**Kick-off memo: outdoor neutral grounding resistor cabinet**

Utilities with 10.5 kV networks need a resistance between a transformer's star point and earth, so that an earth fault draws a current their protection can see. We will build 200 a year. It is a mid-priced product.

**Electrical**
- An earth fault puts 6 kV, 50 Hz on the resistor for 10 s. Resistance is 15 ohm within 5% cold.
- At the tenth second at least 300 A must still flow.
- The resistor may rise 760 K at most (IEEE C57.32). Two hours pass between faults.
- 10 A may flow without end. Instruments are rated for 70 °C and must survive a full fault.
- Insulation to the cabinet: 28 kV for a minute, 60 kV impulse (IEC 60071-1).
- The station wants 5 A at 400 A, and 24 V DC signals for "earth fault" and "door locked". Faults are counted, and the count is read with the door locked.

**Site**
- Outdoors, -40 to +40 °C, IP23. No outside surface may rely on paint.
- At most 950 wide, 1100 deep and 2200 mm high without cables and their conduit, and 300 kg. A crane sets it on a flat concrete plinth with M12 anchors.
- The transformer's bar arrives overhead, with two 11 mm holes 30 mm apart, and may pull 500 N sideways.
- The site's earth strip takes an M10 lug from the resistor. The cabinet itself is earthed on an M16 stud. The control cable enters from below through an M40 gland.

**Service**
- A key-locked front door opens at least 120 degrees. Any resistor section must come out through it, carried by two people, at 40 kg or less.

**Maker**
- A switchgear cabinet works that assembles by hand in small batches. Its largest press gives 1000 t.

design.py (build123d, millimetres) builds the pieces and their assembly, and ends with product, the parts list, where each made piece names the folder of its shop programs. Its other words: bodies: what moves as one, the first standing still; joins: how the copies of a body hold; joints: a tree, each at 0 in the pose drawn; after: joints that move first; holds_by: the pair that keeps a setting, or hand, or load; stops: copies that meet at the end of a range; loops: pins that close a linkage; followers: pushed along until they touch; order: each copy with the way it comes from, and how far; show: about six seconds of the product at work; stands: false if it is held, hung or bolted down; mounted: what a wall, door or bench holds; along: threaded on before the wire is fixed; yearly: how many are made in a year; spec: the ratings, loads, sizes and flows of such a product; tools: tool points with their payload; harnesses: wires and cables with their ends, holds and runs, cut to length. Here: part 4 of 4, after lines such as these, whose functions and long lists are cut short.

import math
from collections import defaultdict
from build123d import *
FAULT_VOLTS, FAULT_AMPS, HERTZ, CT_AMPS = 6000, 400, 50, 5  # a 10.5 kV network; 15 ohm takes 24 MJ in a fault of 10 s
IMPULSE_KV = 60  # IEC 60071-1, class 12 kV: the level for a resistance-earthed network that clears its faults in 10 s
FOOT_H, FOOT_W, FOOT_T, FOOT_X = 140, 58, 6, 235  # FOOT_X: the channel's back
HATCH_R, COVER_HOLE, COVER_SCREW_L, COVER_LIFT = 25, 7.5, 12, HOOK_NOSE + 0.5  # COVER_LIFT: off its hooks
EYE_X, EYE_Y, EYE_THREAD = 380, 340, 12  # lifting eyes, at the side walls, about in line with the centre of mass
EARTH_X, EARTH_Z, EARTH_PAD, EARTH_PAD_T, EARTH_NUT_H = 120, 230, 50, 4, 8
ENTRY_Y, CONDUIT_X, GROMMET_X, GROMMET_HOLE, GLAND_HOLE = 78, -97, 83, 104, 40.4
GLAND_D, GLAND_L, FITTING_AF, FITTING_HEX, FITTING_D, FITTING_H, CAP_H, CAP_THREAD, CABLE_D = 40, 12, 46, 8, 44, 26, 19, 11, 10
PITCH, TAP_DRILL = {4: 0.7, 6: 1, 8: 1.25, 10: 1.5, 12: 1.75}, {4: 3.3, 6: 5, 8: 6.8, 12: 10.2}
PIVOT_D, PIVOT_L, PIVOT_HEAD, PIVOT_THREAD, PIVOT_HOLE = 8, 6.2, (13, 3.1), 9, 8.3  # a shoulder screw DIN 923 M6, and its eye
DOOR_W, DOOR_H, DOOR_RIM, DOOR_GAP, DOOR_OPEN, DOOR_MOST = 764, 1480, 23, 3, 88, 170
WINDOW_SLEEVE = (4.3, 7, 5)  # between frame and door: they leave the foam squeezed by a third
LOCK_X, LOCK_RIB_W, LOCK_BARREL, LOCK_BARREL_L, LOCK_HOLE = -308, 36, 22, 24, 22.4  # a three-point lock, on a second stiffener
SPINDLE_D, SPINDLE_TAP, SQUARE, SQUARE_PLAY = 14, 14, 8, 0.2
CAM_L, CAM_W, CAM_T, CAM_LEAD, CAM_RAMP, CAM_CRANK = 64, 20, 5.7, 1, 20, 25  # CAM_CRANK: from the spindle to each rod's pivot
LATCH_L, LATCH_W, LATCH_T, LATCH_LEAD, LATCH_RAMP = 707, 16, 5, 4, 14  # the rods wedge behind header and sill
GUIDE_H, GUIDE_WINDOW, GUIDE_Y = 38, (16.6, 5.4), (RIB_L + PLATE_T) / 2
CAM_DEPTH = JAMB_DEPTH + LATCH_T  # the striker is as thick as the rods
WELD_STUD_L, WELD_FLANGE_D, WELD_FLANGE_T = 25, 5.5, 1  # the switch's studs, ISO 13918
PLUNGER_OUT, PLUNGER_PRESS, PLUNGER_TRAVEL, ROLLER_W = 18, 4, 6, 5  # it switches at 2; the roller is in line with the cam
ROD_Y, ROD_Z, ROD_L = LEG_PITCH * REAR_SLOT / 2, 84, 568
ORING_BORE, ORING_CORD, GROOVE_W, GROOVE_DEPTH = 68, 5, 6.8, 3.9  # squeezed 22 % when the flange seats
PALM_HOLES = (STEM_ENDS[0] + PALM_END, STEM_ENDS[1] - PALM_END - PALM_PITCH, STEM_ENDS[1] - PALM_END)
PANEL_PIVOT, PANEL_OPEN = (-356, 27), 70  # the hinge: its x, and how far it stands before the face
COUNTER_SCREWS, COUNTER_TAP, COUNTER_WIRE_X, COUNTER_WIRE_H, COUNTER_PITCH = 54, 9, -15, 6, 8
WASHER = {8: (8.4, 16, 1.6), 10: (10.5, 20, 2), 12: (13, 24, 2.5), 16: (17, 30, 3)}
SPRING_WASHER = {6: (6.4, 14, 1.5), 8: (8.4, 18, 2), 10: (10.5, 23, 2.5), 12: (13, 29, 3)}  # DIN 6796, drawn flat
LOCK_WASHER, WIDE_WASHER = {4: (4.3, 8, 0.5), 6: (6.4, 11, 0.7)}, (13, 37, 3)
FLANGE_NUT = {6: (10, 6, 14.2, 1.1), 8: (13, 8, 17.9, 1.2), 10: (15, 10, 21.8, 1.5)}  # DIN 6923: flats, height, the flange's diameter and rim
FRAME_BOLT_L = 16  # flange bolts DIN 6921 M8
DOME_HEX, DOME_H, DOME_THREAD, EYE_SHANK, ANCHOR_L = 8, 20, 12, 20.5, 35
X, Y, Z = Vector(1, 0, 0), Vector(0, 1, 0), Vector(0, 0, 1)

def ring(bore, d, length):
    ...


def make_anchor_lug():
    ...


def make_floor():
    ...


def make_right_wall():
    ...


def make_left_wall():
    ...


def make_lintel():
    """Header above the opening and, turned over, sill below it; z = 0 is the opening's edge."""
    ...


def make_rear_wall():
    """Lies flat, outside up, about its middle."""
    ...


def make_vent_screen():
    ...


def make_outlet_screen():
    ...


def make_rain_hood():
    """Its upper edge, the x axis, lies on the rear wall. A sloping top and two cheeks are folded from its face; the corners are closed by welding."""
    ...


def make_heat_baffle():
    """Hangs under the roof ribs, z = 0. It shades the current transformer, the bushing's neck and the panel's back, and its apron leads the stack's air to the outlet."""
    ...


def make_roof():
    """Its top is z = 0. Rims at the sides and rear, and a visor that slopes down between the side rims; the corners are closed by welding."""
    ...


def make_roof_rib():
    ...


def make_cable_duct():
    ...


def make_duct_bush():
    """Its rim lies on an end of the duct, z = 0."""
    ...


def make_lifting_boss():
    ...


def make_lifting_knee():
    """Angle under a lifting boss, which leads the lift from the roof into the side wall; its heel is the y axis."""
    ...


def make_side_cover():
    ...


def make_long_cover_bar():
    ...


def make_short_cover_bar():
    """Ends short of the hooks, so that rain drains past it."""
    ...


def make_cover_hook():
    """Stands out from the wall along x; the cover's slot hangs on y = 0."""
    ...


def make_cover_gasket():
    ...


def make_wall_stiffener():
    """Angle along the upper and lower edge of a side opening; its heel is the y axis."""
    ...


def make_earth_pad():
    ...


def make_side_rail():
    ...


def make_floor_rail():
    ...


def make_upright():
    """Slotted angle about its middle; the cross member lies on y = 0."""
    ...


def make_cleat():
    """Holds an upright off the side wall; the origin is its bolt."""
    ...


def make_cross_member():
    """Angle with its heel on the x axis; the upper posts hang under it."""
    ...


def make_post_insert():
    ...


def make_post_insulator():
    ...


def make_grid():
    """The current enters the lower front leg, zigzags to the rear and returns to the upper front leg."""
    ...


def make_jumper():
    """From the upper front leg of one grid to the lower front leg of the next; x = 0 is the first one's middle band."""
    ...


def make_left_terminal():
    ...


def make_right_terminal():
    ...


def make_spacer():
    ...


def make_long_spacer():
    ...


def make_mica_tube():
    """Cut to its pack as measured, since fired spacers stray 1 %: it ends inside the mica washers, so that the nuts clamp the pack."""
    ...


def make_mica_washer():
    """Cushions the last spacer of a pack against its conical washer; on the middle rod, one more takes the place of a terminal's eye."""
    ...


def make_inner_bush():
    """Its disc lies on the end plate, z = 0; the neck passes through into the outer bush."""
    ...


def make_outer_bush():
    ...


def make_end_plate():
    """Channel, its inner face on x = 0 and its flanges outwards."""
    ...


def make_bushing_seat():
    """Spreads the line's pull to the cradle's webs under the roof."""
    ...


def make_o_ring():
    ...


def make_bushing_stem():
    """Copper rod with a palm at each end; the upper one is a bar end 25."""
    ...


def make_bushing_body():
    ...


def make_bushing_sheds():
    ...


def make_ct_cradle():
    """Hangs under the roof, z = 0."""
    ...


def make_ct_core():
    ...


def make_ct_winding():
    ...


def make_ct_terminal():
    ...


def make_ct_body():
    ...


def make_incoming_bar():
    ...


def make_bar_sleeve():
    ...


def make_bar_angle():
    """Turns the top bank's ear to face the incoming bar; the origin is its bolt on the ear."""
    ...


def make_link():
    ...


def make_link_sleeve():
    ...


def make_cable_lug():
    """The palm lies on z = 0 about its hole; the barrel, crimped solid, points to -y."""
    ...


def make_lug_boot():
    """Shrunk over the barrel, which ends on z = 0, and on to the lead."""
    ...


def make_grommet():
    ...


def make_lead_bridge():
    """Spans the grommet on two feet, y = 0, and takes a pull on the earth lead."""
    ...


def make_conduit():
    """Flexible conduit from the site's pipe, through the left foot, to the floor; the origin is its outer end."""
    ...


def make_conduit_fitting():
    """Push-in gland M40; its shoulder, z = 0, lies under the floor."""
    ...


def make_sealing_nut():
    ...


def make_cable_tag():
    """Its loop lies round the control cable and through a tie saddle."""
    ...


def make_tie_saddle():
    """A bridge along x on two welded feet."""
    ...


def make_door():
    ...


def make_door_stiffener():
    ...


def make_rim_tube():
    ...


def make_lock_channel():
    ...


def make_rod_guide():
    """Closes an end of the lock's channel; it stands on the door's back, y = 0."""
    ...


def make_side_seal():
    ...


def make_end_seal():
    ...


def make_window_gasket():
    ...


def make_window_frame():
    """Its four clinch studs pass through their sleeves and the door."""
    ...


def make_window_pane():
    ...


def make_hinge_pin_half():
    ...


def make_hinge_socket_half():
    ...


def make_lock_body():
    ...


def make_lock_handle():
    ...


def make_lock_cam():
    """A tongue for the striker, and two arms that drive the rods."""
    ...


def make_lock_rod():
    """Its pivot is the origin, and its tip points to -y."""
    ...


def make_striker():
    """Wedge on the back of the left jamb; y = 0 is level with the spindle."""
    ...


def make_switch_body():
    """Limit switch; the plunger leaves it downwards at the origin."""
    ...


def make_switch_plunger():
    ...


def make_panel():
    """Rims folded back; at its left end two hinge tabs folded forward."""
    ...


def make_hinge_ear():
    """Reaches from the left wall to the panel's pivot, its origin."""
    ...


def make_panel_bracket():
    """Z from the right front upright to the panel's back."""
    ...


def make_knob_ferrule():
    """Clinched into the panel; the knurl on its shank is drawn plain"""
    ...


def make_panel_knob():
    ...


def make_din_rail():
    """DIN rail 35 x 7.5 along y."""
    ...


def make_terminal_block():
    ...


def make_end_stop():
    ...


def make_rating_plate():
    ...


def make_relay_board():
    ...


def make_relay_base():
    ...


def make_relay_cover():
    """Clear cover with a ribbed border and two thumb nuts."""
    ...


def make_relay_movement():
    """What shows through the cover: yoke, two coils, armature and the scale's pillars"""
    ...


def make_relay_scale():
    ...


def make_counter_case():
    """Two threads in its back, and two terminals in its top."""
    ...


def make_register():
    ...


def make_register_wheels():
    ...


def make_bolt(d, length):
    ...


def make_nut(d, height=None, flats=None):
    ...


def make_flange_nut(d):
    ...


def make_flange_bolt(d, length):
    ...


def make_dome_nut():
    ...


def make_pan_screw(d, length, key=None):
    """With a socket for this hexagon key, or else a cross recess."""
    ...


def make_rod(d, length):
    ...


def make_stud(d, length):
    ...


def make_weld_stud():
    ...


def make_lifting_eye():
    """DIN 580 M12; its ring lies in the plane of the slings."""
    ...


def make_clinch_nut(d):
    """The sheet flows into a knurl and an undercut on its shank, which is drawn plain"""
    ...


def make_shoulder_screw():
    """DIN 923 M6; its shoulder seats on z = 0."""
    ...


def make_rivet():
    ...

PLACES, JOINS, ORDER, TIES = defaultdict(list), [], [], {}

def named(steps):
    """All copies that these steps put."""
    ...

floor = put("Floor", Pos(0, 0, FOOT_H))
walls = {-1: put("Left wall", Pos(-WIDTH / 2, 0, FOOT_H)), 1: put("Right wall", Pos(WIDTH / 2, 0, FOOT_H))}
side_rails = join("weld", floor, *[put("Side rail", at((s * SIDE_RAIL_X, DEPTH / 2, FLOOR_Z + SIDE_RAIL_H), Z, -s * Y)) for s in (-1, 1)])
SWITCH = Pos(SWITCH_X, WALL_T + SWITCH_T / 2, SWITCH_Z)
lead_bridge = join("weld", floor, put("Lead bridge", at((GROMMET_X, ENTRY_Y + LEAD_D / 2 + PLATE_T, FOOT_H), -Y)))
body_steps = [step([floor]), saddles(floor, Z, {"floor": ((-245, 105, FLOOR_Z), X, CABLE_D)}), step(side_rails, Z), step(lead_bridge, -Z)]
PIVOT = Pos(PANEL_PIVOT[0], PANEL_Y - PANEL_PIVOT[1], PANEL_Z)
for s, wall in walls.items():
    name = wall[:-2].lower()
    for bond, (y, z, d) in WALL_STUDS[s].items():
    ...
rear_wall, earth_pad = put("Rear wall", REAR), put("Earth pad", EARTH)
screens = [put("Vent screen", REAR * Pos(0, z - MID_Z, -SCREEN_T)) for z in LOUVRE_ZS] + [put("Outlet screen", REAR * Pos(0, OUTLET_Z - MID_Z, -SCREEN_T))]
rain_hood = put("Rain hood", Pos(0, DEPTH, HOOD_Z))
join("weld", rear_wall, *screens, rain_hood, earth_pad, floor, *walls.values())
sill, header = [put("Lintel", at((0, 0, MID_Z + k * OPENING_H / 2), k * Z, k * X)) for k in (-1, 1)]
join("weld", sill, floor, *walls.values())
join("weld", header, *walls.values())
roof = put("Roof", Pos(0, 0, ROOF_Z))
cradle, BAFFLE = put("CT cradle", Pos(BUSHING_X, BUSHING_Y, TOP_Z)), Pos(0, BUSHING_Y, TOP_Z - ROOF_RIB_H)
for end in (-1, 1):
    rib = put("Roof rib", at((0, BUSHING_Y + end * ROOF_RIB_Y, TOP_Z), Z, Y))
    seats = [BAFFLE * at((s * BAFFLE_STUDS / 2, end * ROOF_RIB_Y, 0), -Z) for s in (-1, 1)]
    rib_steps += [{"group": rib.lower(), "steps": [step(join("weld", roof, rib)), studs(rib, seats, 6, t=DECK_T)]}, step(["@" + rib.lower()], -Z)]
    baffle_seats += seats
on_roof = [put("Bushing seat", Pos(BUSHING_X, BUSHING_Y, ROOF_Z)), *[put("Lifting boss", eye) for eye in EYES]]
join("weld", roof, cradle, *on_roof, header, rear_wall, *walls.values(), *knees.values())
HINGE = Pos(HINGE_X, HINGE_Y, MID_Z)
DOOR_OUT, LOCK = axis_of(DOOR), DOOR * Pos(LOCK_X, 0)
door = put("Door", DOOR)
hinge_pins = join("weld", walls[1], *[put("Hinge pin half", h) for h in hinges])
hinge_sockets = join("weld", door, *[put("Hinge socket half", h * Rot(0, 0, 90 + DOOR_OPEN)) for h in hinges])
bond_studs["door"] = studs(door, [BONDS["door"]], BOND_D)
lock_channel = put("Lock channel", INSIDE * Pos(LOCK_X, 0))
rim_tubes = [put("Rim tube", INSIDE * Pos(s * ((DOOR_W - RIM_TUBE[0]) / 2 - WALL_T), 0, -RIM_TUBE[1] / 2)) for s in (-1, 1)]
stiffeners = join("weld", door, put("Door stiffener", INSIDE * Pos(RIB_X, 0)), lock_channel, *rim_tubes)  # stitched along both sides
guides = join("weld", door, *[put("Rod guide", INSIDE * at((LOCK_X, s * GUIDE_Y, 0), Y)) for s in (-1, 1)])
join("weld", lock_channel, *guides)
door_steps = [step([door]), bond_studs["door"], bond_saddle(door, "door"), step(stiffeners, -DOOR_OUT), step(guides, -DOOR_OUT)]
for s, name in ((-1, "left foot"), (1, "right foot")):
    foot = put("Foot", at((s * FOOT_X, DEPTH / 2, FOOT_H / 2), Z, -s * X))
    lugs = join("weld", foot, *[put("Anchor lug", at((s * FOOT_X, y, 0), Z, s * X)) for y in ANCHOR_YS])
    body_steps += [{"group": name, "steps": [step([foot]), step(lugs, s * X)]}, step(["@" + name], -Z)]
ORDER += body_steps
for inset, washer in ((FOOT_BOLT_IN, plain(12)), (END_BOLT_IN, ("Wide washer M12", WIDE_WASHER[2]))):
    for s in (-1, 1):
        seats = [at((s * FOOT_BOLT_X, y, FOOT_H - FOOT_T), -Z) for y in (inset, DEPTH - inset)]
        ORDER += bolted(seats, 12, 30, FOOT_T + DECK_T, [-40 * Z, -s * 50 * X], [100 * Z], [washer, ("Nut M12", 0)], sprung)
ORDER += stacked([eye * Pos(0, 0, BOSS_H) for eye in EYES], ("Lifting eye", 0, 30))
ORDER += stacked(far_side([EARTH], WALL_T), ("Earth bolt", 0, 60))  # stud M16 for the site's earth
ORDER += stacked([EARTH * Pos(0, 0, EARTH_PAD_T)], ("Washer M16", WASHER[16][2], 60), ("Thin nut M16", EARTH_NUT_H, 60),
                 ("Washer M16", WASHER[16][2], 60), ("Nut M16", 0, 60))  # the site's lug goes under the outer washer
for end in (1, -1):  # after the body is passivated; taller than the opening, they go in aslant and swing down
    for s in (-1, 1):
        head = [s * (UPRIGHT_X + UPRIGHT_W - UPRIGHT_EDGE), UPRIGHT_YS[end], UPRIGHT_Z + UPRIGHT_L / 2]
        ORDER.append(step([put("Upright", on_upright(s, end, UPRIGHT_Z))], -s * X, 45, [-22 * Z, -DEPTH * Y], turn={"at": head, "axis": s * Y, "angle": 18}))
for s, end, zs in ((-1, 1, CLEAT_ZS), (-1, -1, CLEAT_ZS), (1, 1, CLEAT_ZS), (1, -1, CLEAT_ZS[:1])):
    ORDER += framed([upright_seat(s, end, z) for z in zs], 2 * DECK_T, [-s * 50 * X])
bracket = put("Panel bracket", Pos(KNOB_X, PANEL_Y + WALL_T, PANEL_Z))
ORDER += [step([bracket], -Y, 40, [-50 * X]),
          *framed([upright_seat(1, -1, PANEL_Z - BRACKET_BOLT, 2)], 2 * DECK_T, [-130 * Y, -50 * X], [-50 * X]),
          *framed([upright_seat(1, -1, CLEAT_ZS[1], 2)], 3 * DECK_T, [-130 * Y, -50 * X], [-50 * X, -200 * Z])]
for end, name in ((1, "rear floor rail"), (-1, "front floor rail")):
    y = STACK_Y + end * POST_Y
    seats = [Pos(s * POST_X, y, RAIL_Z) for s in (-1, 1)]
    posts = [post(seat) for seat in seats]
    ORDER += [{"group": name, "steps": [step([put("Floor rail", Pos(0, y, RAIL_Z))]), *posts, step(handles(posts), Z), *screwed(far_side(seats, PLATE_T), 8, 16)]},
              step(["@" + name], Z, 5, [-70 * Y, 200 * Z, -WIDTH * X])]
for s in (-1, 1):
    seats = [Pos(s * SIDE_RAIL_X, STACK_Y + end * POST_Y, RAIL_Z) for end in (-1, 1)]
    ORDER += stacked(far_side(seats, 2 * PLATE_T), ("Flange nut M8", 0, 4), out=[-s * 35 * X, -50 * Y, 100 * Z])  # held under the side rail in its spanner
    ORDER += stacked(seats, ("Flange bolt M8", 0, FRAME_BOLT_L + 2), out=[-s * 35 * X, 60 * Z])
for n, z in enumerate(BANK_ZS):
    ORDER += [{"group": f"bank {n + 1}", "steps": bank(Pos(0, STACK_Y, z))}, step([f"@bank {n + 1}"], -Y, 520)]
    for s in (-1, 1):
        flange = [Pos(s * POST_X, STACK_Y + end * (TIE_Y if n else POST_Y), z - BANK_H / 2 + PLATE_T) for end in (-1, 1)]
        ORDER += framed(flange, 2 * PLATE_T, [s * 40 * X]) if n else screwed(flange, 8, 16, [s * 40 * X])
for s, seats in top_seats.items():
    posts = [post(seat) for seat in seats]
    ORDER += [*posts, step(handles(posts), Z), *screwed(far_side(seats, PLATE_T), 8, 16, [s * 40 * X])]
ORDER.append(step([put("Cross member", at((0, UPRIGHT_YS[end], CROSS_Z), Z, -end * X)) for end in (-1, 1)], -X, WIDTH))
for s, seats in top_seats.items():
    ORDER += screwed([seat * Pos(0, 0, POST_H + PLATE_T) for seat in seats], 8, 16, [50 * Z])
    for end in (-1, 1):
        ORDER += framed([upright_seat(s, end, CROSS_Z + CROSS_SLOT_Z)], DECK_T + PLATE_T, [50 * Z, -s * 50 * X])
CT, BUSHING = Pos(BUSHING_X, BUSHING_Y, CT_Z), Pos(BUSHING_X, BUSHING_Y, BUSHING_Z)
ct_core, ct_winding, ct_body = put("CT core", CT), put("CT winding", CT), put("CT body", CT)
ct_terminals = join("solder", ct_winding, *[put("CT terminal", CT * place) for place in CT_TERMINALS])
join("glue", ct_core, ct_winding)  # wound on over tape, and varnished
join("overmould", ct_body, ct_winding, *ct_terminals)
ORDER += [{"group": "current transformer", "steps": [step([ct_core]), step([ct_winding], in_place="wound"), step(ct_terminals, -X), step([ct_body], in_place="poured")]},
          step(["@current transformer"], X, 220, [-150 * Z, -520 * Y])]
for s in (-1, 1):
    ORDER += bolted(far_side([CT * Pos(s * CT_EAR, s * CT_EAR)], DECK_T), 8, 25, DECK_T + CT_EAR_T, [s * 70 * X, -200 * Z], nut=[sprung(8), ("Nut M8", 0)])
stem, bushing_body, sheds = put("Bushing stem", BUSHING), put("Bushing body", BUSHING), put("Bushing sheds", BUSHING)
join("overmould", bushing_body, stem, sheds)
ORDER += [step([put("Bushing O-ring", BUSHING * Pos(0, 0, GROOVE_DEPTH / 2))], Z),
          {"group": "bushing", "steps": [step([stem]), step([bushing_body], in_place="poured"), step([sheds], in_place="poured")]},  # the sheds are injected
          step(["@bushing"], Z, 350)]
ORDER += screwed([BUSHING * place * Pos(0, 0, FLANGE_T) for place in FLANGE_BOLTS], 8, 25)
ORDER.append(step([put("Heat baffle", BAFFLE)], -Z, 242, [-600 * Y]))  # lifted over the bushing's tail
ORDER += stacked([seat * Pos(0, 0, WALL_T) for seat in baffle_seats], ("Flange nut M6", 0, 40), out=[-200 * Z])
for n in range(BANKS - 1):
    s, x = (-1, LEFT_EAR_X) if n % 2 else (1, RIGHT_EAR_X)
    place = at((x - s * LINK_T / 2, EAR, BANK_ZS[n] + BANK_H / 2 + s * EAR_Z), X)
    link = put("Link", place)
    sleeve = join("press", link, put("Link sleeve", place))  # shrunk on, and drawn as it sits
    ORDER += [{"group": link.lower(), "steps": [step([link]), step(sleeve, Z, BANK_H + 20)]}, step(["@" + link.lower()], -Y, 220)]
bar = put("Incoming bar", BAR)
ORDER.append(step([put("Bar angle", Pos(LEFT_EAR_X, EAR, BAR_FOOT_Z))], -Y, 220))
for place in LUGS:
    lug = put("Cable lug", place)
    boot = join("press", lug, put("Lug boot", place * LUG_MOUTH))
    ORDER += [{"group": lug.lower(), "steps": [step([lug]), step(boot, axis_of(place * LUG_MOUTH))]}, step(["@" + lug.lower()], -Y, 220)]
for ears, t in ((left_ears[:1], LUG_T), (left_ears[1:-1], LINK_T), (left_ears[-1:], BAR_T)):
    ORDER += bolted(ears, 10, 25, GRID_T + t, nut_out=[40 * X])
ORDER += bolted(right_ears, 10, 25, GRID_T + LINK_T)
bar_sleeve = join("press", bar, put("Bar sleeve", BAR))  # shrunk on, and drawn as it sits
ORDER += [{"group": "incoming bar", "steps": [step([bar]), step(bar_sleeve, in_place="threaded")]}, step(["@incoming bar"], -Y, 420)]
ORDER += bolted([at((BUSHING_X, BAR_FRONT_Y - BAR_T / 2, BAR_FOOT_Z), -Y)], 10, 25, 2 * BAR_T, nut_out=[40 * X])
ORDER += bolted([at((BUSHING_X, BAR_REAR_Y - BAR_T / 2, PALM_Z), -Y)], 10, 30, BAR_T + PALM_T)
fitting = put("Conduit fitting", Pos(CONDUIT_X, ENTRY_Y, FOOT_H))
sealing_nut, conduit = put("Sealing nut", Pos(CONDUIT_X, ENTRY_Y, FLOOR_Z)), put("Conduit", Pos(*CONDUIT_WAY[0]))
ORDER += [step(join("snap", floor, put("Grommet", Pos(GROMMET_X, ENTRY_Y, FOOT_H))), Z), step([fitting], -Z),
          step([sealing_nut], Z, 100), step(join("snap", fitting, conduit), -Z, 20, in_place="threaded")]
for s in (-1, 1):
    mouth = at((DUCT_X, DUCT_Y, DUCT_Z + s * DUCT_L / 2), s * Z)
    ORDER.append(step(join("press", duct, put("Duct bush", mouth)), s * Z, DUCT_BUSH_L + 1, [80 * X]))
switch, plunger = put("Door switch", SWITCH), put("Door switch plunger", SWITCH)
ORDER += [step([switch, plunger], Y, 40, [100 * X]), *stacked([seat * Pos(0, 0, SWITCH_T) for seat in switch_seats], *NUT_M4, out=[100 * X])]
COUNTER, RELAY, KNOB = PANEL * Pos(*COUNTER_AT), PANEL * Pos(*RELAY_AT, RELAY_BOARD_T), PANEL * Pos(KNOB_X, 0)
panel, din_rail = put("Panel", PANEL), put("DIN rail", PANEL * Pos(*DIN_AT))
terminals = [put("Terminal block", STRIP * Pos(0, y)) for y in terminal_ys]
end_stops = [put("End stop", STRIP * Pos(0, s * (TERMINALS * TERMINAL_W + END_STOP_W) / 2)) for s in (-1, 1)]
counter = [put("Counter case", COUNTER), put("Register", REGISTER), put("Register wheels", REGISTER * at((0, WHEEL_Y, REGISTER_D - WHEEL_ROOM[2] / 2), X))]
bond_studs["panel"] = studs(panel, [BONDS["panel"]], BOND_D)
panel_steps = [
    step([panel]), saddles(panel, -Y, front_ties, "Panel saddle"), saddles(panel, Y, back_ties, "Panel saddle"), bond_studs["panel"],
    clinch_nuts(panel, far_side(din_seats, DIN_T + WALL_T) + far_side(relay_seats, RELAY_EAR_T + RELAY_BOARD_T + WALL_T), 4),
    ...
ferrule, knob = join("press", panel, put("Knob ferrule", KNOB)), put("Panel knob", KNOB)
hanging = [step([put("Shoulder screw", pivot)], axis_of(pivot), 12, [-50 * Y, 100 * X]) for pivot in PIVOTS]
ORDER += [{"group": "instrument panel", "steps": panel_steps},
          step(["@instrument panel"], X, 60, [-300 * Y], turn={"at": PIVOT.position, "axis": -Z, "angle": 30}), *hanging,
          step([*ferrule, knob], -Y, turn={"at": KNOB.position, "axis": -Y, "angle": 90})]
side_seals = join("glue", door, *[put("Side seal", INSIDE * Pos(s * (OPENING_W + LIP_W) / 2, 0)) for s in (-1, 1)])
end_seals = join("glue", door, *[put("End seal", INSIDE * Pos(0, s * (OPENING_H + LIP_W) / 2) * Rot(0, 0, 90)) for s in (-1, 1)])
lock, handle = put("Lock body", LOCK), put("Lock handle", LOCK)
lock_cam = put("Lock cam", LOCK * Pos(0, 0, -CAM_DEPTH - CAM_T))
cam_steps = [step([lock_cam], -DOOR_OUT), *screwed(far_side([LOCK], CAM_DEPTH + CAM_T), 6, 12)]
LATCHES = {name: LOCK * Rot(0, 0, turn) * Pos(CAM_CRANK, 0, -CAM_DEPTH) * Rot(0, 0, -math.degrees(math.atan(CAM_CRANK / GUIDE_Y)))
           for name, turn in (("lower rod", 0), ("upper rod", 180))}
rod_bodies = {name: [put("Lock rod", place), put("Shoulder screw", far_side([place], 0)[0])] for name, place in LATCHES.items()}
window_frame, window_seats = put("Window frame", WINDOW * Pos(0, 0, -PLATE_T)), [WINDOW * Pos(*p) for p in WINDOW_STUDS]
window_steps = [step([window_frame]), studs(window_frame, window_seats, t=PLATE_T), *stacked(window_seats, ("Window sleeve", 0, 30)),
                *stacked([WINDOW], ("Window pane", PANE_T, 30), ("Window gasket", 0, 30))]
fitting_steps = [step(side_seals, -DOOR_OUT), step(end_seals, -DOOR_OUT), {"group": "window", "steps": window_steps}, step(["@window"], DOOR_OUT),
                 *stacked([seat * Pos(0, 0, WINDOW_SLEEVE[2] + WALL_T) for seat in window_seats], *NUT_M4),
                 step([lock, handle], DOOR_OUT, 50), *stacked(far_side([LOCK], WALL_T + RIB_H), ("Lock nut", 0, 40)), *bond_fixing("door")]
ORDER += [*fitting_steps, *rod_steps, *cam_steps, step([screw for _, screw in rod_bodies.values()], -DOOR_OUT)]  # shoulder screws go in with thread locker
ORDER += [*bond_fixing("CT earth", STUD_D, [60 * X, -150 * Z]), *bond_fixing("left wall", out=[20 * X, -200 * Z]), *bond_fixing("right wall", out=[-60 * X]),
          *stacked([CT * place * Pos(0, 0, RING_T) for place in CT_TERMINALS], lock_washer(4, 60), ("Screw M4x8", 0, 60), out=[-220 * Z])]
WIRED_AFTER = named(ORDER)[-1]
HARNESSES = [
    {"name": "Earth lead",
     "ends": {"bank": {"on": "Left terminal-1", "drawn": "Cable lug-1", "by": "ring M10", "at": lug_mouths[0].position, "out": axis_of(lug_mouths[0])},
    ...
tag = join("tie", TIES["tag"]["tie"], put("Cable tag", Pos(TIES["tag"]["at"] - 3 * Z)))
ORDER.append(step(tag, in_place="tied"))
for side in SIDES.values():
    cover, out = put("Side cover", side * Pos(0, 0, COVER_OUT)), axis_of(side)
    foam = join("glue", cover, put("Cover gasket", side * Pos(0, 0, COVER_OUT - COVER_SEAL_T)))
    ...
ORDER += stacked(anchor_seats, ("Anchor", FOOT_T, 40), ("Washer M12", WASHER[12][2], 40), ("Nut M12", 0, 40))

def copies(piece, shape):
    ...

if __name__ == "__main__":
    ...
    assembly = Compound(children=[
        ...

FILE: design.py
        *copies("Anchor lug", make_anchor_lug()),  # Anchor lug
        *copies("Floor", make_floor()),  # Floor
        *copies("Left wall", make_left_wall()),  # Left wall
        *copies("Right wall", make_right_wall()),  # Right wall
        *copies("Lintel", make_lintel()),  # Lintel
        *copies("Rear wall", make_rear_wall()),  # Rear wall
        *copies("Vent screen", make_vent_screen()),  # Vent screen
        *copies("Outlet screen", make_outlet_screen()),  # Outlet screen
        *copies("Rain hood", make_rain_hood()),  # Rain hood
        *copies("Heat baffle", make_heat_baffle()),  # Heat baffle
        *copies("Roof", make_roof()),  # Roof
        *copies("Roof rib", make_roof_rib()),  # Roof rib
        *copies("Lifting boss", make_lifting_boss()),  # Lifting boss
        *copies("Lifting knee", make_lifting_knee()),  # Lifting knee
        *copies("Side cover", make_side_cover()),  # Side cover
        *copies("Long cover bar", make_long_cover_bar()),  # Long cover bar
        *copies("Short cover bar", make_short_cover_bar()),  # Short cover bar
        *copies("Cover hook", make_cover_hook()),  # Cover hook
        *copies("Wall stiffener", make_wall_stiffener()),  # Wall stiffener
        *copies("Earth pad", make_earth_pad()),  # Earth pad
        *copies("Side rail", make_side_rail()),  # Side rail
        *copies("Cleat", make_cleat()),  # Cleat
        *copies("Cable duct", make_cable_duct()),  # Cable duct
        *copies("Hinge ear", make_hinge_ear()),  # Hinge ear
        *copies("CT cradle", make_ct_cradle()),  # CT cradle
        *copies("Bushing seat", make_bushing_seat()),  # Bushing seat
        *copies("Door", make_door()),  # Door
        *copies("Door stiffener", make_door_stiffener()),  # Door stiffener
        *copies("Rim tube", make_rim_tube()),  # Rim tube
        *copies("Lock channel", make_lock_channel()),  # Lock channel
        *copies("Rod guide", make_rod_guide()),  # Rod guide
        *copies("Lock cam", make_lock_cam()),  # Lock cam
        *copies("Lock rod", make_lock_rod()),  # Lock rod
        *copies("Striker", make_striker()),  # Striker
        *copies("Cover gasket", make_cover_gasket()),  # Cover gasket
        *copies("Window gasket", make_window_gasket()),  # Window gasket
        *copies("Side seal", make_side_seal()),  # Side seal
        *copies("End seal", make_end_seal()),  # End seal
        *copies("Window pane", make_window_pane()),  # Window pane
        *copies("Window frame", make_window_frame()),  # Window frame
        *copies("Tie saddle", make_tie_saddle()),  # Tie saddle
        *copies("Panel saddle", make_tie_saddle()),  # Panel saddle
        *copies("Lead bridge", make_lead_bridge()),  # Lead bridge
        *copies("Floor rail", make_floor_rail()),  # Floor rail
        *copies("Upright", make_upright()),  # Upright
        *copies("Cross member", make_cross_member()),  # Cross member
        *copies("Post insulator", make_post_insulator()),  # Post insulator
        *copies("Post insert", make_post_insert()),  # Post insert
        *copies("Grid", make_grid()),  # Grid
        *copies("Jumper", make_jumper()),  # Jumper
        *copies("Left terminal", make_left_terminal()),  # Left terminal
        *copies("Right terminal", make_right_terminal()),  # Right terminal
        *copies("Spacer", make_spacer()),  # Spacer
        *copies("Long spacer", make_long_spacer()),  # Long spacer
        *copies("Mica tube", make_mica_tube()),  # Mica tube
        *copies("Mica washer", make_mica_washer()),  # Mica washer
        *copies("Inner bush", make_inner_bush()),  # Inner bush
        *copies("Outer bush", make_outer_bush()),  # Outer bush
        *copies("End plate", make_end_plate()),  # End plate
        *copies("Bushing stem", make_bushing_stem()),  # Bushing stem
        *copies("Bushing body", make_bushing_body()),  # Bushing body
        *copies("Bushing sheds", make_bushing_sheds()),  # Bushing sheds
        *copies("CT core", make_ct_core()),  # CT core
        *copies("CT winding", make_ct_winding()),  # CT winding
        *copies("CT terminal", make_ct_terminal()),  # CT terminal
        *copies("CT body", make_ct_body()),  # CT body
        *copies("Incoming bar", make_incoming_bar()),  # Incoming bar
        *copies("Bar angle", make_bar_angle()),  # Bar angle
        *copies("Link", make_link()),  # Link
        *copies("Panel", make_panel()),  # Panel
        *copies("Panel bracket", make_panel_bracket()),  # Panel bracket
        *copies("Rating plate", make_rating_plate()),  # Rating plate
        *copies("Relay board", make_relay_board()),  # Relay board
        *copies("Hinge pin half", make_hinge_pin_half()),  # Hinge pin half
        *copies("Hinge socket half", make_hinge_socket_half()),  # Hinge socket half
        *copies("Lock body", make_lock_body()),  # Lock body
        *copies("Lock handle", make_lock_handle()),  # Lock handle
        *copies("Lock nut", make_nut(LOCK_BARREL, 5, 27)),  # Lock nut
        *copies("Door switch", make_switch_body()),  # Door switch
        *copies("Door switch plunger", make_switch_plunger()),  # Door switch plunger
        *copies("Knob ferrule", make_knob_ferrule()),  # Knob ferrule
        *copies("Panel knob", make_panel_knob()),  # Panel knob
        *copies("Cable tag", make_cable_tag()),  # Cable tag
        *copies("DIN rail", make_din_rail()),  # DIN rail
        *copies("Terminal block", make_terminal_block()),  # Terminal block
        *copies("End stop", make_end_stop()),  # End stop
        *copies("Relay base", make_relay_base()),  # Relay base
        *copies("Relay movement", make_relay_movement()),  # Relay movement
        *copies("Relay scale", make_relay_scale()),  # Relay scale
        *copies("Relay cover", make_relay_cover()),  # Relay cover
        *copies("Counter case", make_counter_case()),  # Counter case
        *copies("Register", make_register()),  # Register
        *copies("Register wheels", make_register_wheels()),  # Register wheels
        *copies("Bar sleeve", make_bar_sleeve()),  # Bar sleeve
        *copies("Link sleeve", make_link_sleeve()),  # Link sleeve
        *copies("Cable lug", make_cable_lug()),  # Cable lug
        *copies("Lug boot", make_lug_boot()),  # Lug boot
        *copies("Grommet", make_grommet()),  # Grommet
        *copies("Duct bush", make_duct_bush()),  # Duct bush
        *copies("Bushing O-ring", make_o_ring()),  # Bushing O-ring
        *copies("Window sleeve", ring(*WINDOW_SLEEVE)),  # Window sleeve
        *copies("Conduit", make_conduit()),  # Conduit
        *copies("Conduit fitting", make_conduit_fitting()),  # Conduit fitting
        *copies("Sealing nut", make_sealing_nut()),  # Sealing nut
        *copies("Lifting eye", make_lifting_eye()),  # Lifting eye
        *copies("Anchor", make_stud(12, ANCHOR_L)),  # Anchor
        *copies("Stud M4x8", make_stud(4, 8)),  # Stud M4x8
        *copies("Stud M4x15", make_stud(4, 15)),  # Stud M4x15
        *copies("Stud M6x15", make_stud(6, 15)),  # Stud M6x15
        *copies("Weld stud", make_weld_stud()),  # Weld stud
        *copies("Tie rod", make_rod(10, ROD_L)),  # Tie rod
        *copies("Earth bolt", make_bolt(16, 55)),  # Earth bolt
        *copies("Bolt M6x12", make_bolt(6, 12)),  # Bolt M6x12
        *copies("Bolt M8x16", make_bolt(8, 16)),  # Bolt M8x16
        *copies("Flange bolt M8", make_flange_bolt(8, FRAME_BOLT_L)),  # Flange bolt M8
        *copies("Bolt M8x25", make_bolt(8, 25)),  # Bolt M8x25
        *copies("Bolt M10x25", make_bolt(10, 25)),  # Bolt M10x25
        *copies("Bolt M10x30", make_bolt(10, 30)),  # Bolt M10x30
        *copies("Bolt M12x30", make_bolt(12, 30)),  # Bolt M12x30
        *copies("Nut M4", make_nut(4)),  # Nut M4
        *copies("Nut M6", make_nut(6)),  # Nut M6
        *copies("Nut M8", make_nut(8)),  # Nut M8
        *copies("Nut M10", make_nut(10)),  # Nut M10
        *copies("Nut M12", make_nut(12)),  # Nut M12
        *copies("Nut M16", make_nut(16)),  # Nut M16
        *copies("Flange nut M6", make_flange_nut(6)),  # Flange nut M6
        *copies("Flange nut M8", make_flange_nut(8)),  # Flange nut M8
        *copies("Flange nut M10", make_flange_nut(10)),  # Flange nut M10
        *copies("Thin nut M16", make_nut(16, EARTH_NUT_H)),  # Thin nut M16
        *copies("Dome nut M10", make_dome_nut()),  # Dome nut M10
        *copies("Clinch nut M4", make_clinch_nut(4)),  # Clinch nut M4
        *copies("Clinch nut M6", make_clinch_nut(6)),  # Clinch nut M6
        *copies("Washer M8", ring(*WASHER[8])),  # Washer M8
        *copies("Washer M10", ring(*WASHER[10])),  # Washer M10
        *copies("Washer M12", ring(*WASHER[12])),  # Washer M12
        *copies("Washer M16", ring(*WASHER[16])),  # Washer M16
        *copies("Wide washer M12", ring(*WIDE_WASHER)),  # Wide washer M12
        *copies("Conical washer M6", ring(*SPRING_WASHER[6])),  # Conical washer M6
        *copies("Conical washer M8", ring(*SPRING_WASHER[8])),  # Conical washer M8
        *copies("Conical washer M10", ring(*SPRING_WASHER[10])),  # Conical washer M10
        *copies("Conical washer M12", ring(*SPRING_WASHER[12])),  # Conical washer M12
        *copies("Lock washer M4", ring(*LOCK_WASHER[4])),  # Lock washer M4
        *copies("Lock washer M6", ring(*LOCK_WASHER[6])),  # Lock washer M6
        *copies("Cover screw", make_pan_screw(6, COVER_SCREW_L, key=4)),  # Cover screw
        *copies("Screw M4x8", make_pan_screw(4, 8)),  # Screw M4x8
        *copies("Screw M4x12", make_pan_screw(4, 12)),  # Screw M4x12
        *copies("Shoulder screw", make_shoulder_screw()),  # Shoulder screw
        *copies("Rivet", make_rivet()),  # Rivet
    ])


# ================================================================ product
STAINLESS, S235, COPPER, EPDM, FOAM = "stainless steel 304", "mild steel S235", "copper ETP", "rubber EPDM", "foam"
BRASS, SHEET_BRASS, CORE_STEEL = "brass C360", "brass C260", "grain-oriented electrical steel"
DC01, PANEL_PAINT = "steel DC01", "#e2e6ee paint"
HARD_STAINLESS = "stainless steel 17-4PH"  # self-clinching parts must be harder than their sheet
BRUSHED, GALVANISED, ALLOY, RED_RESIN, BLUE, MICA = "stainless steel", "zinc steel", "steel", "#7e3438 plastic", "#3d7fb8 plastic", "#75624e plastic"
BROWN_GLAZE, BRONZED_ZINC = "#b8703f ceramic", "#8a6650 zinc steel"
HINGE_UNIT = "weld-on hinge 12 x 50 with drive-out pin, stainless"
LOCK_UNIT = "quarter-turn cabinet handle with key lock and detent"
SWITCH_UNIT = "limit switch with sprung roller plunger, 24 V 2 A"
RELAY_UNIT = "electromagnetic current relay, coil 5 A, contact 24 V 2 A, for -40 to 70 C"
COUNTER_UNIT = "electromechanical event counter in a case 88 x 80, 24 V 2 W, for -40 to 70 C"
KNOB_UNIT = "sprung quarter-turn panel fastener with knob and detent"
FAULT_CELSIUS = {"Grid": 790, "Jumper": 330, "Left terminal": 330, "Right terminal": 330}  # for some minutes after 400 A for 10 s


def made(folder, material, finish):
    return {"folder": folder, "material": material, "finish": finish}


def bought(name, finish=BRUSHED, material=STAINLESS, **words):
    return {"bought": name, "finish": finish, "material": material, **words}


def thread(male, d, pitch, z0, z1, x=0):
    return [{"male": male, "d": d, "pitch": pitch, "from": [x, 0, z0], "to": [x, 0, z1]}]


product = {
    "name": "Neutral grounding resistor cabinet",
    "yearly": 200,
    "pieces": {
        "Foot": made("foot", S235, GALVANISED),
        "Anchor lug": made("anchor_lug", S235, GALVANISED),
        "Floor": made("floor", STAINLESS, BRUSHED),
        "Left wall": made("left_wall", STAINLESS, BRUSHED),
        "Right wall": made("right_wall", STAINLESS, BRUSHED),
        "Lintel": made("lintel", STAINLESS, BRUSHED),
        "Rear wall": made("rear_wall", STAINLESS, BRUSHED),
        "Vent screen": made("vent_screen", STAINLESS, BRUSHED),
        "Outlet screen": made("outlet_screen", STAINLESS, BRUSHED),
        "Rain hood": made("rain_hood", STAINLESS, BRUSHED),
        "Heat baffle": made("heat_baffle", STAINLESS, BRUSHED),
        "Roof": made("roof", STAINLESS, BRUSHED),
        "Roof rib": made("roof_rib", STAINLESS, BRUSHED),
        "Lifting boss": made("lifting_boss", STAINLESS, BRUSHED),
        "Lifting knee": made("lifting_knee", STAINLESS, BRUSHED),
        "Side cover": made("side_cover", STAINLESS, BRUSHED),
        "Long cover bar": made("long_cover_bar", STAINLESS, BRUSHED),
        "Short cover bar": made("short_cover_bar", STAINLESS, BRUSHED),
        "Cover hook": made("cover_hook", STAINLESS, BRUSHED),
        "Wall stiffener": made("wall_stiffener", STAINLESS, BRUSHED),
        "Earth pad": made("earth_pad", STAINLESS, BRUSHED),
        "Side rail": made("side_rail", STAINLESS, BRUSHED),
        "Cleat": made("cleat", STAINLESS, BRUSHED),
        "Cable duct": made("cable_duct", STAINLESS, BRUSHED),
        "Hinge ear": made("hinge_ear", STAINLESS, BRUSHED),
        "CT cradle": made("ct_cradle", STAINLESS, BRUSHED),
        "Bushing seat": made("bushing_seat", STAINLESS, BRUSHED),
        "Door": made("door", STAINLESS, BRUSHED),
        "Door stiffener": made("door_stiffener", STAINLESS, BRUSHED),
        "Rim tube": made("rim_tube", STAINLESS, BRUSHED),
        "Lock channel": made("lock_channel", STAINLESS, BRUSHED),
        "Rod guide": made("rod_guide", STAINLESS, BRUSHED),
        "Lock cam": made("lock_cam", S235, GALVANISED),
        "Lock rod": made("lock_rod", S235, GALVANISED),
        "Striker": made("striker", STAINLESS, BRUSHED),
        "Cover gasket": made("cover_gasket", FOAM, "#b9bdbe rubber"),
        "Window gasket": made("window_gasket", FOAM, "#b9bdbe rubber"),
        "Side seal": made("side_seal", FOAM, "#2c3434 rubber"),  # all foam is soft EPDM of about 15 kPa, drawn unsqueezed
        "End seal": made("end_seal", FOAM, "#2c3434 rubber"),
        "Window pane": made("window_pane", "PC", "clear"),
        "Window frame": made("window_frame", STAINLESS, BRUSHED),
        "Tie saddle": made("tie_saddle", STAINLESS, BRUSHED),
        "Panel saddle": made("panel_saddle", DC01, PANEL_PAINT),
        "Lead bridge": made("lead_bridge", STAINLESS, BRUSHED),
        "Floor rail": made("floor_rail", S235, GALVANISED),
        "Upright": made("upright", S235, BRONZED_ZINC),  # unpainted: it earths the cross members
        "Cross member": made("cross_member", S235, GALVANISED),
        "Post insulator": made("post_insulator", "BMC", RED_RESIN),
        "Post insert": made("post_insert", BRASS, "brass"),
        "Grid": made("grid", "nichrome", ALLOY),  # NiCr 60/15
        "Jumper": made("jumper", "nichrome", ALLOY),
        "Left terminal": made("left_terminal", "nichrome", ALLOY),
        "Right terminal": made("right_terminal", "nichrome", ALLOY),
        "Spacer": made("spacer", "ceramic steatite", "#ecebe6 ceramic"),
        "Long spacer": made("long_spacer", "ceramic steatite", "#ecebe6 ceramic"),
        "Mica tube": made("mica_tube", "insulation winding", MICA),  # phlogopite mica paper
        "Mica washer": made("mica_washer", "mica sheet", MICA),
        "Inner bush": made("inner_bush", "ceramic steatite", BROWN_GLAZE),
        "Outer bush": made("outer_bush", "ceramic steatite", BROWN_GLAZE),
        "End plate": made("end_plate", S235, GALVANISED),
        "Bushing stem": made("bushing_stem", COPPER, "copper"),
        "Bushing body": made("bushing_body", "cast epoxy", RED_RESIN),
        "Bushing sheds": made("bushing_sheds", "silicone HTV", "#86585a rubber"),
        "CT core": made("ct_core", CORE_STEEL, "steel"),
        "CT winding": made("ct_winding", "copper winding", "copper"),
        "CT terminal": made("ct_terminal", BRASS, "brass"),
        "CT body": made("ct_body", "cast epoxy", RED_RESIN),
        "Incoming bar": made("incoming_bar", COPPER, "copper"),
        "Bar angle": made("bar_angle", COPPER, "copper"),
        "Link": made("link", COPPER, "nickel"),
        "Panel": made("panel", DC01, PANEL_PAINT),
        "Panel bracket": made("panel_bracket", STAINLESS, BRUSHED),
        "Rating plate": made("rating_plate", SHEET_BRASS, "brass"),
        "Relay board": made("relay_board", "G10 laminate", "#c2ab58 plastic"),
        "Hinge pin half": bought(HINGE_UNIT),
        "Hinge socket half": bought(HINGE_UNIT),
        "Lock body": bought(LOCK_UNIT, "chrome", material="zinc", threads=thread(True, LOCK_BARREL, 1.5, 0, -LOCK_BARREL_L)),
        "Lock handle": bought(LOCK_UNIT, "chrome", material="zinc", threads=thread(False, 6, 1, -CAM_DEPTH - CAM_T, SPINDLE_TAP - CAM_DEPTH - CAM_T)),
        "Lock nut": bought("lock barrel nut M22x1.5", threads=thread(False, LOCK_BARREL, 1.5, 0, 5)),
        "Door switch": bought(SWITCH_UNIT, "dark grey plastic", material="PBT-GF30", grams=45),
        "Door switch plunger": bought(SWITCH_UNIT, grams=10),
        "Knob ferrule": bought(KNOB_UNIT, grams=5),
        "Panel knob": bought(KNOB_UNIT, "black plastic", grams=9),  # its head is plastic
        "Cable tag": bought("cable tag with cord", "#c4ccd0 plastic", material="PVC", flexible=True),
        "DIN rail": bought("DIN rail 35 x 7.5, slotted, 98 long", GALVANISED, material=DC01),
        "Terminal block": bought("two-tier test terminal block 6 mm2 with disconnect slide and shorting link, 500 V 41 A", "#9c9a9c plastic", material="PA6 V0", grams=28),
        "End stop": bought("end stop for DIN rail 35", "#9c9a9c plastic", material="PA6 V0", grams=9),
        "Relay base": bought(RELAY_UNIT, "#4a443c plastic", material="bakelite", grams=180),
        "Relay movement": bought(RELAY_UNIT, "brass", material=DC01, grams=380),
        "Relay scale": bought(RELAY_UNIT, "white paint", material="aluminium 5052-H32", grams=8),
        "Relay cover": bought(RELAY_UNIT, "clear", material="PC", grams=130),
        "Counter case": bought(COUNTER_UNIT, "#eceef2 plastic", material="PBT-GF30", grams=150,
                               threads=[hole for s in (-1, 1) for hole in thread(False, 4, PITCH[4], 0, COUNTER_TAP, s * COUNTER_SCREWS / 2)]),
        "Register": bought(COUNTER_UNIT, "#8f9492 plastic", material="PBT-GF30", grams=20),
        "Register wheels": bought(COUNTER_UNIT, "black plastic", material="PBT-GF30", grams=4),
        "Bar sleeve": bought("silicone busbar sleeve 30 x 4, 10 kV, 620 long", BLUE, material="silicone"),
        "Link sleeve": bought("silicone-coated glass-fibre busbar sleeve 25 x 3, 184 long", BLUE, material="silicone"),
        "Cable lug": bought("nickel-plated high-temperature cable lug 70 mm2 M10", "nickel", material="copper"),
        "Lug boot": bought("silicone-coated glass-fibre fire sleeve 16, 50 long", "black rubber", material="silicone"),
        "Grommet": bought("membrane grommet for a hole of 104", "#3a3a3c rubber", material=EPDM),
        "Duct bush": bought("silicone edge bush for square tube 20 x 1.5", "#3a3a3c rubber", material="silicone"),
        "Bushing O-ring": bought(f"ORING {ORING_BORE}x{ORING_CORD}", "black rubber", material=EPDM),
        "Window sleeve": bought("spacer sleeve 4.3 x 7 x 5, stainless"),
        "Conduit": bought("flexible corrugated conduit hose 34 x 29, with pipe coupling", "#8e9294 plastic", material="TPE", grams=260),
        "Conduit fitting": bought("conduit gland M40x1.5", "#8e9294 plastic", material="PA6", threads=thread(True, GLAND_D, 1.5, 0, GLAND_L)),
        "Sealing nut": bought("sealing cap nut M40x1.5", "black plastic", material="PA6", threads=thread(False, GLAND_D, 1.5, 0, CAP_THREAD)),
        "Lifting eye": bought("eye bolt DIN 580 M12, stainless", threads=thread(True, EYE_THREAD, PITCH[EYE_THREAD], 0, -EYE_SHANK)),
        "Anchor": bought("wedge anchor bolt M12, stainless", hosted=True, threads=thread(True, 12, PITCH[12], 0, ANCHOR_L)),
        "Stud M4x8": bought("STUD M4x8", material=HARD_STAINLESS),
        "Stud M4x15": bought("STUD M4x15", material=HARD_STAINLESS),
        "Stud M6x15": bought("STUD M6x15", material=HARD_STAINLESS),
        "Weld stud": bought(f"weld stud M4x{WELD_STUD_L}, stainless", threads=thread(True, 4, PITCH[4], 2 * WELD_FLANGE_T, WELD_STUD_L)),
        "Tie rod": bought(f"ROD M10x{ROD_L}"),
        "Earth bolt": bought("ISO4017 M16x55"),
        "Bolt M6x12": bought("ISO4017 M6x12"),
        "Bolt M8x16": bought("ISO4017 M8x16"),
        "Flange bolt M8": bought(f"serrated flange bolt DIN 6921 M8x{FRAME_BOLT_L}, stainless", threads=thread(True, 8, PITCH[8], 0, -FRAME_BOLT_L)),
        "Bolt M8x25": bought("ISO4017 M8x25"),
        "Bolt M10x25": bought("ISO4017 M10x25"),
        "Bolt M10x30": bought("ISO4017 M10x30"),
        "Bolt M12x30": bought("ISO4017 M12x30"),
        "Nut M4": bought("ISO4032 M4"),
        "Nut M6": bought("ISO4032 M6"),
        "Nut M8": bought("ISO4032 M8"),
        "Nut M10": bought("ISO4032 M10"),
        "Nut M12": bought("ISO4032 M12"),
        "Nut M16": bought("ISO4032 M16"),
        "Flange nut M6": bought("serrated flange nut DIN 6923 M6, stainless", threads=thread(False, 6, PITCH[6], 0, FLANGE_NUT[6][1])),
        "Flange nut M8": bought("serrated flange nut DIN 6923 M8, stainless", threads=thread(False, 8, PITCH[8], 0, FLANGE_NUT[8][1])),
        "Flange nut M10": bought("plain flange nut DIN 6923 M10, stainless", threads=thread(False, 10, PITCH[10], 0, FLANGE_NUT[10][1])),
        "Thin nut M16": bought("ISO4035 M16"),
        "Dome nut M10": bought("DIN1587 M10"),
        "Clinch nut M4": bought("CLINCH M4", material=HARD_STAINLESS),
        "Clinch nut M6": bought("CLINCH M6", material=HARD_STAINLESS),
        "Washer M8": bought("ISO7089 M8"),
        "Washer M10": bought("ISO7089 M10"),
        "Washer M12": bought("ISO7089 M12"),
        "Washer M16": bought("ISO7089 M16"),
        "Wide washer M12": bought("wide washer ISO 7093 size 12, stainless"),
        "Conical washer M6": bought("conical spring washer DIN 6796 size 6, stainless"),
        "Conical washer M8": bought("conical spring washer DIN 6796 size 8, stainless"),
        "Conical washer M10": bought("conical spring washer DIN 6796 size 10, stainless"),
        "Conical washer M12": bought("conical spring washer DIN 6796 size 12, stainless"),
        "Lock washer M4": bought("serrated lock washer DIN 6798 size 4, stainless"),
        "Lock washer M6": bought("serrated lock washer DIN 6798 size 6, stainless"),
        "Cover screw": bought(f"ISO7380 M6x{COVER_SCREW_L}"),
        "Screw M4x8": bought("ISO7045 M4x8"),
        "Screw M4x12": bought("ISO7045 M4x12"),
        "Shoulder screw": bought("shoulder screw DIN 923 M6x6, stainless", threads=thread(True, 6, PITCH[6], 0, -PIVOT_THREAD)),
        "Rivet": bought("RIVET 2x2.5"),
    },

    "bodies": {
        "cabinet": [floor],
        "door": [copy for copy in named(door_steps + fitting_steps) + hinge_sockets if copy != handle],
        "handle": [handle, *named(cam_steps)],
        **rod_bodies,
        "panel": named(panel_steps) + ferrule + tag,
        "knob": [knob],
        "plunger": [plunger],
    },
    "joins": JOINS,
    "joints": [
        {"name": "door", "type": "hinge", "on": "cabinet", "moves": "door", "at": HINGE.position, "axis": Z,
         "range": [-DOOR_OPEN, DOOR_MOST - DOOR_OPEN], "holds_by": "hand"},
        {"name": "handle", "type": "hinge", "on": "door", "moves": "handle", "at": LOCK.position, "axis": -DOOR_OUT,
         "range": [0, 90], "after": {"door": -DOOR_OPEN}, "holds_by": [lock, handle]},
        *[{"name": name, "type": "hinge", "on": "handle", "moves": name, "at": place.position, "axis": DOOR_OUT} for name, place in LATCHES.items()],
        {"name": "panel", "type": "hinge", "on": "cabinet", "moves": "panel", "at": PIVOT.position, "axis": -Z,
         "range": [0, PANEL_OPEN], "after": {"knob": 90}, "holds_by": "hand"},
        {"name": "knob", "type": "hinge", "on": "panel", "moves": "knob", "at": KNOB.position, "axis": -Y, "range": [0, 90], "holds_by": [*ferrule, knob]},
        {"name": "door switch", "type": "slide", "on": "cabinet", "moves": "plunger", "at": SWITCH.position, "axis": Z,
         "range": [0, PLUNGER_TRAVEL]},
    ],
    "loops": [{"between": [name, "door"], "type": "slot", "at": (place * Pos(0, -math.hypot(GUIDE_Y, CAM_CRANK), LATCH_T / 2)).position,
               "axis": DOOR_OUT, "along": Plane(place).y_dir} for name, place in LATCHES.items()],
    "stops": [
        {"joint": "door", "at": -DOOR_OPEN, "between": [end_seals[1], header]},
        {"joint": "door", "at": DOOR_MOST - DOOR_OPEN, "between": [door, walls[1]]},  # there is no stay
        {"joint": "panel", "at": 0, "between": [panel, bracket]},
        {"joint": "panel", "at": PANEL_OPEN, "between": [panel, *panel_stop["put"]]},
        {"joint": "door switch", "at": 0, "between": [plunger, switch]},
        {"joint": "door switch", "at": PLUNGER_TRAVEL, "between": [plunger, switch]},
    ],
    "followers": [{"joint": "door switch", "between": [plunger, lock_cam], "toward": -1}],
    "harnesses": [{**harness, "after": WIRED_AFTER} for harness in HARNESSES],
    "order": ORDER,
    "show": [
        {"move": {"door": -DOOR_OPEN}, "seconds": 1.2}, {"move": {"handle": 90}, "seconds": 0.6},
        {"move": {"handle": 0}, "seconds": 0.6}, {"move": {"door": 0}, "seconds": 1.2},
        {"move": {"knob": 90}, "seconds": 0.6}, {"move": {"panel": PANEL_OPEN}, "seconds": 1},
        {"move": {"panel": 0}, "seconds": 1}, {"move": {"knob": 0}, "seconds": 0.6},
    ],
    "stands": False,
    "mounted": ["Foot-1", "Foot-2"],  # held down by the four anchors
    "spec": {
        "grams": 270000,
        "volts": FAULT_VOLTS, "amps": FAULT_AMPS, "ka": FAULT_AMPS / 1000, "hz": HERTZ,  # for 10 s, not lasting
        "bil_kv": IMPULSE_KV,
        "watts_lost": 1500,  # at a lasting 10 A, from a badly balanced network; the air inside then rises 18 K
        "hot": {f"{piece}-{n + 1}": celsius for piece, celsius in FAULT_CELSIUS.items() for n in range(len(PLACES[piece]))},
        "loads": [*[{"on": f"Lifting eye-{n}", "newtons": 1350, "way": Z} for n in (1, 2)],  # hanging from the crane
                  {"on": stem, "newtons": 500, "way": Y, "at": (BUSHING * Pos(0, 0, PALM_HOLES[1])).position}],  # the line's pull, IEC 60137
        "swap": {"pull": Z, "grip": "Lifting eye-1", "release": "anchor nuts", "live": False, "tools": True},
        "cooling": "AN", "ip": "IP23", "use": "outdoor", "celsius": [-40, 40],
        "mates": [[stem, "bar end 25"], [din_rail, "DIN rail"], ["Earth bolt-1", "stud M16"], ["Cable lug-2", "lug M10"],
                  [floor, "gland hole M40", [CONDUIT_X, ENTRY_Y, FOOT_H], [0, 0, -1]]],
    },
}
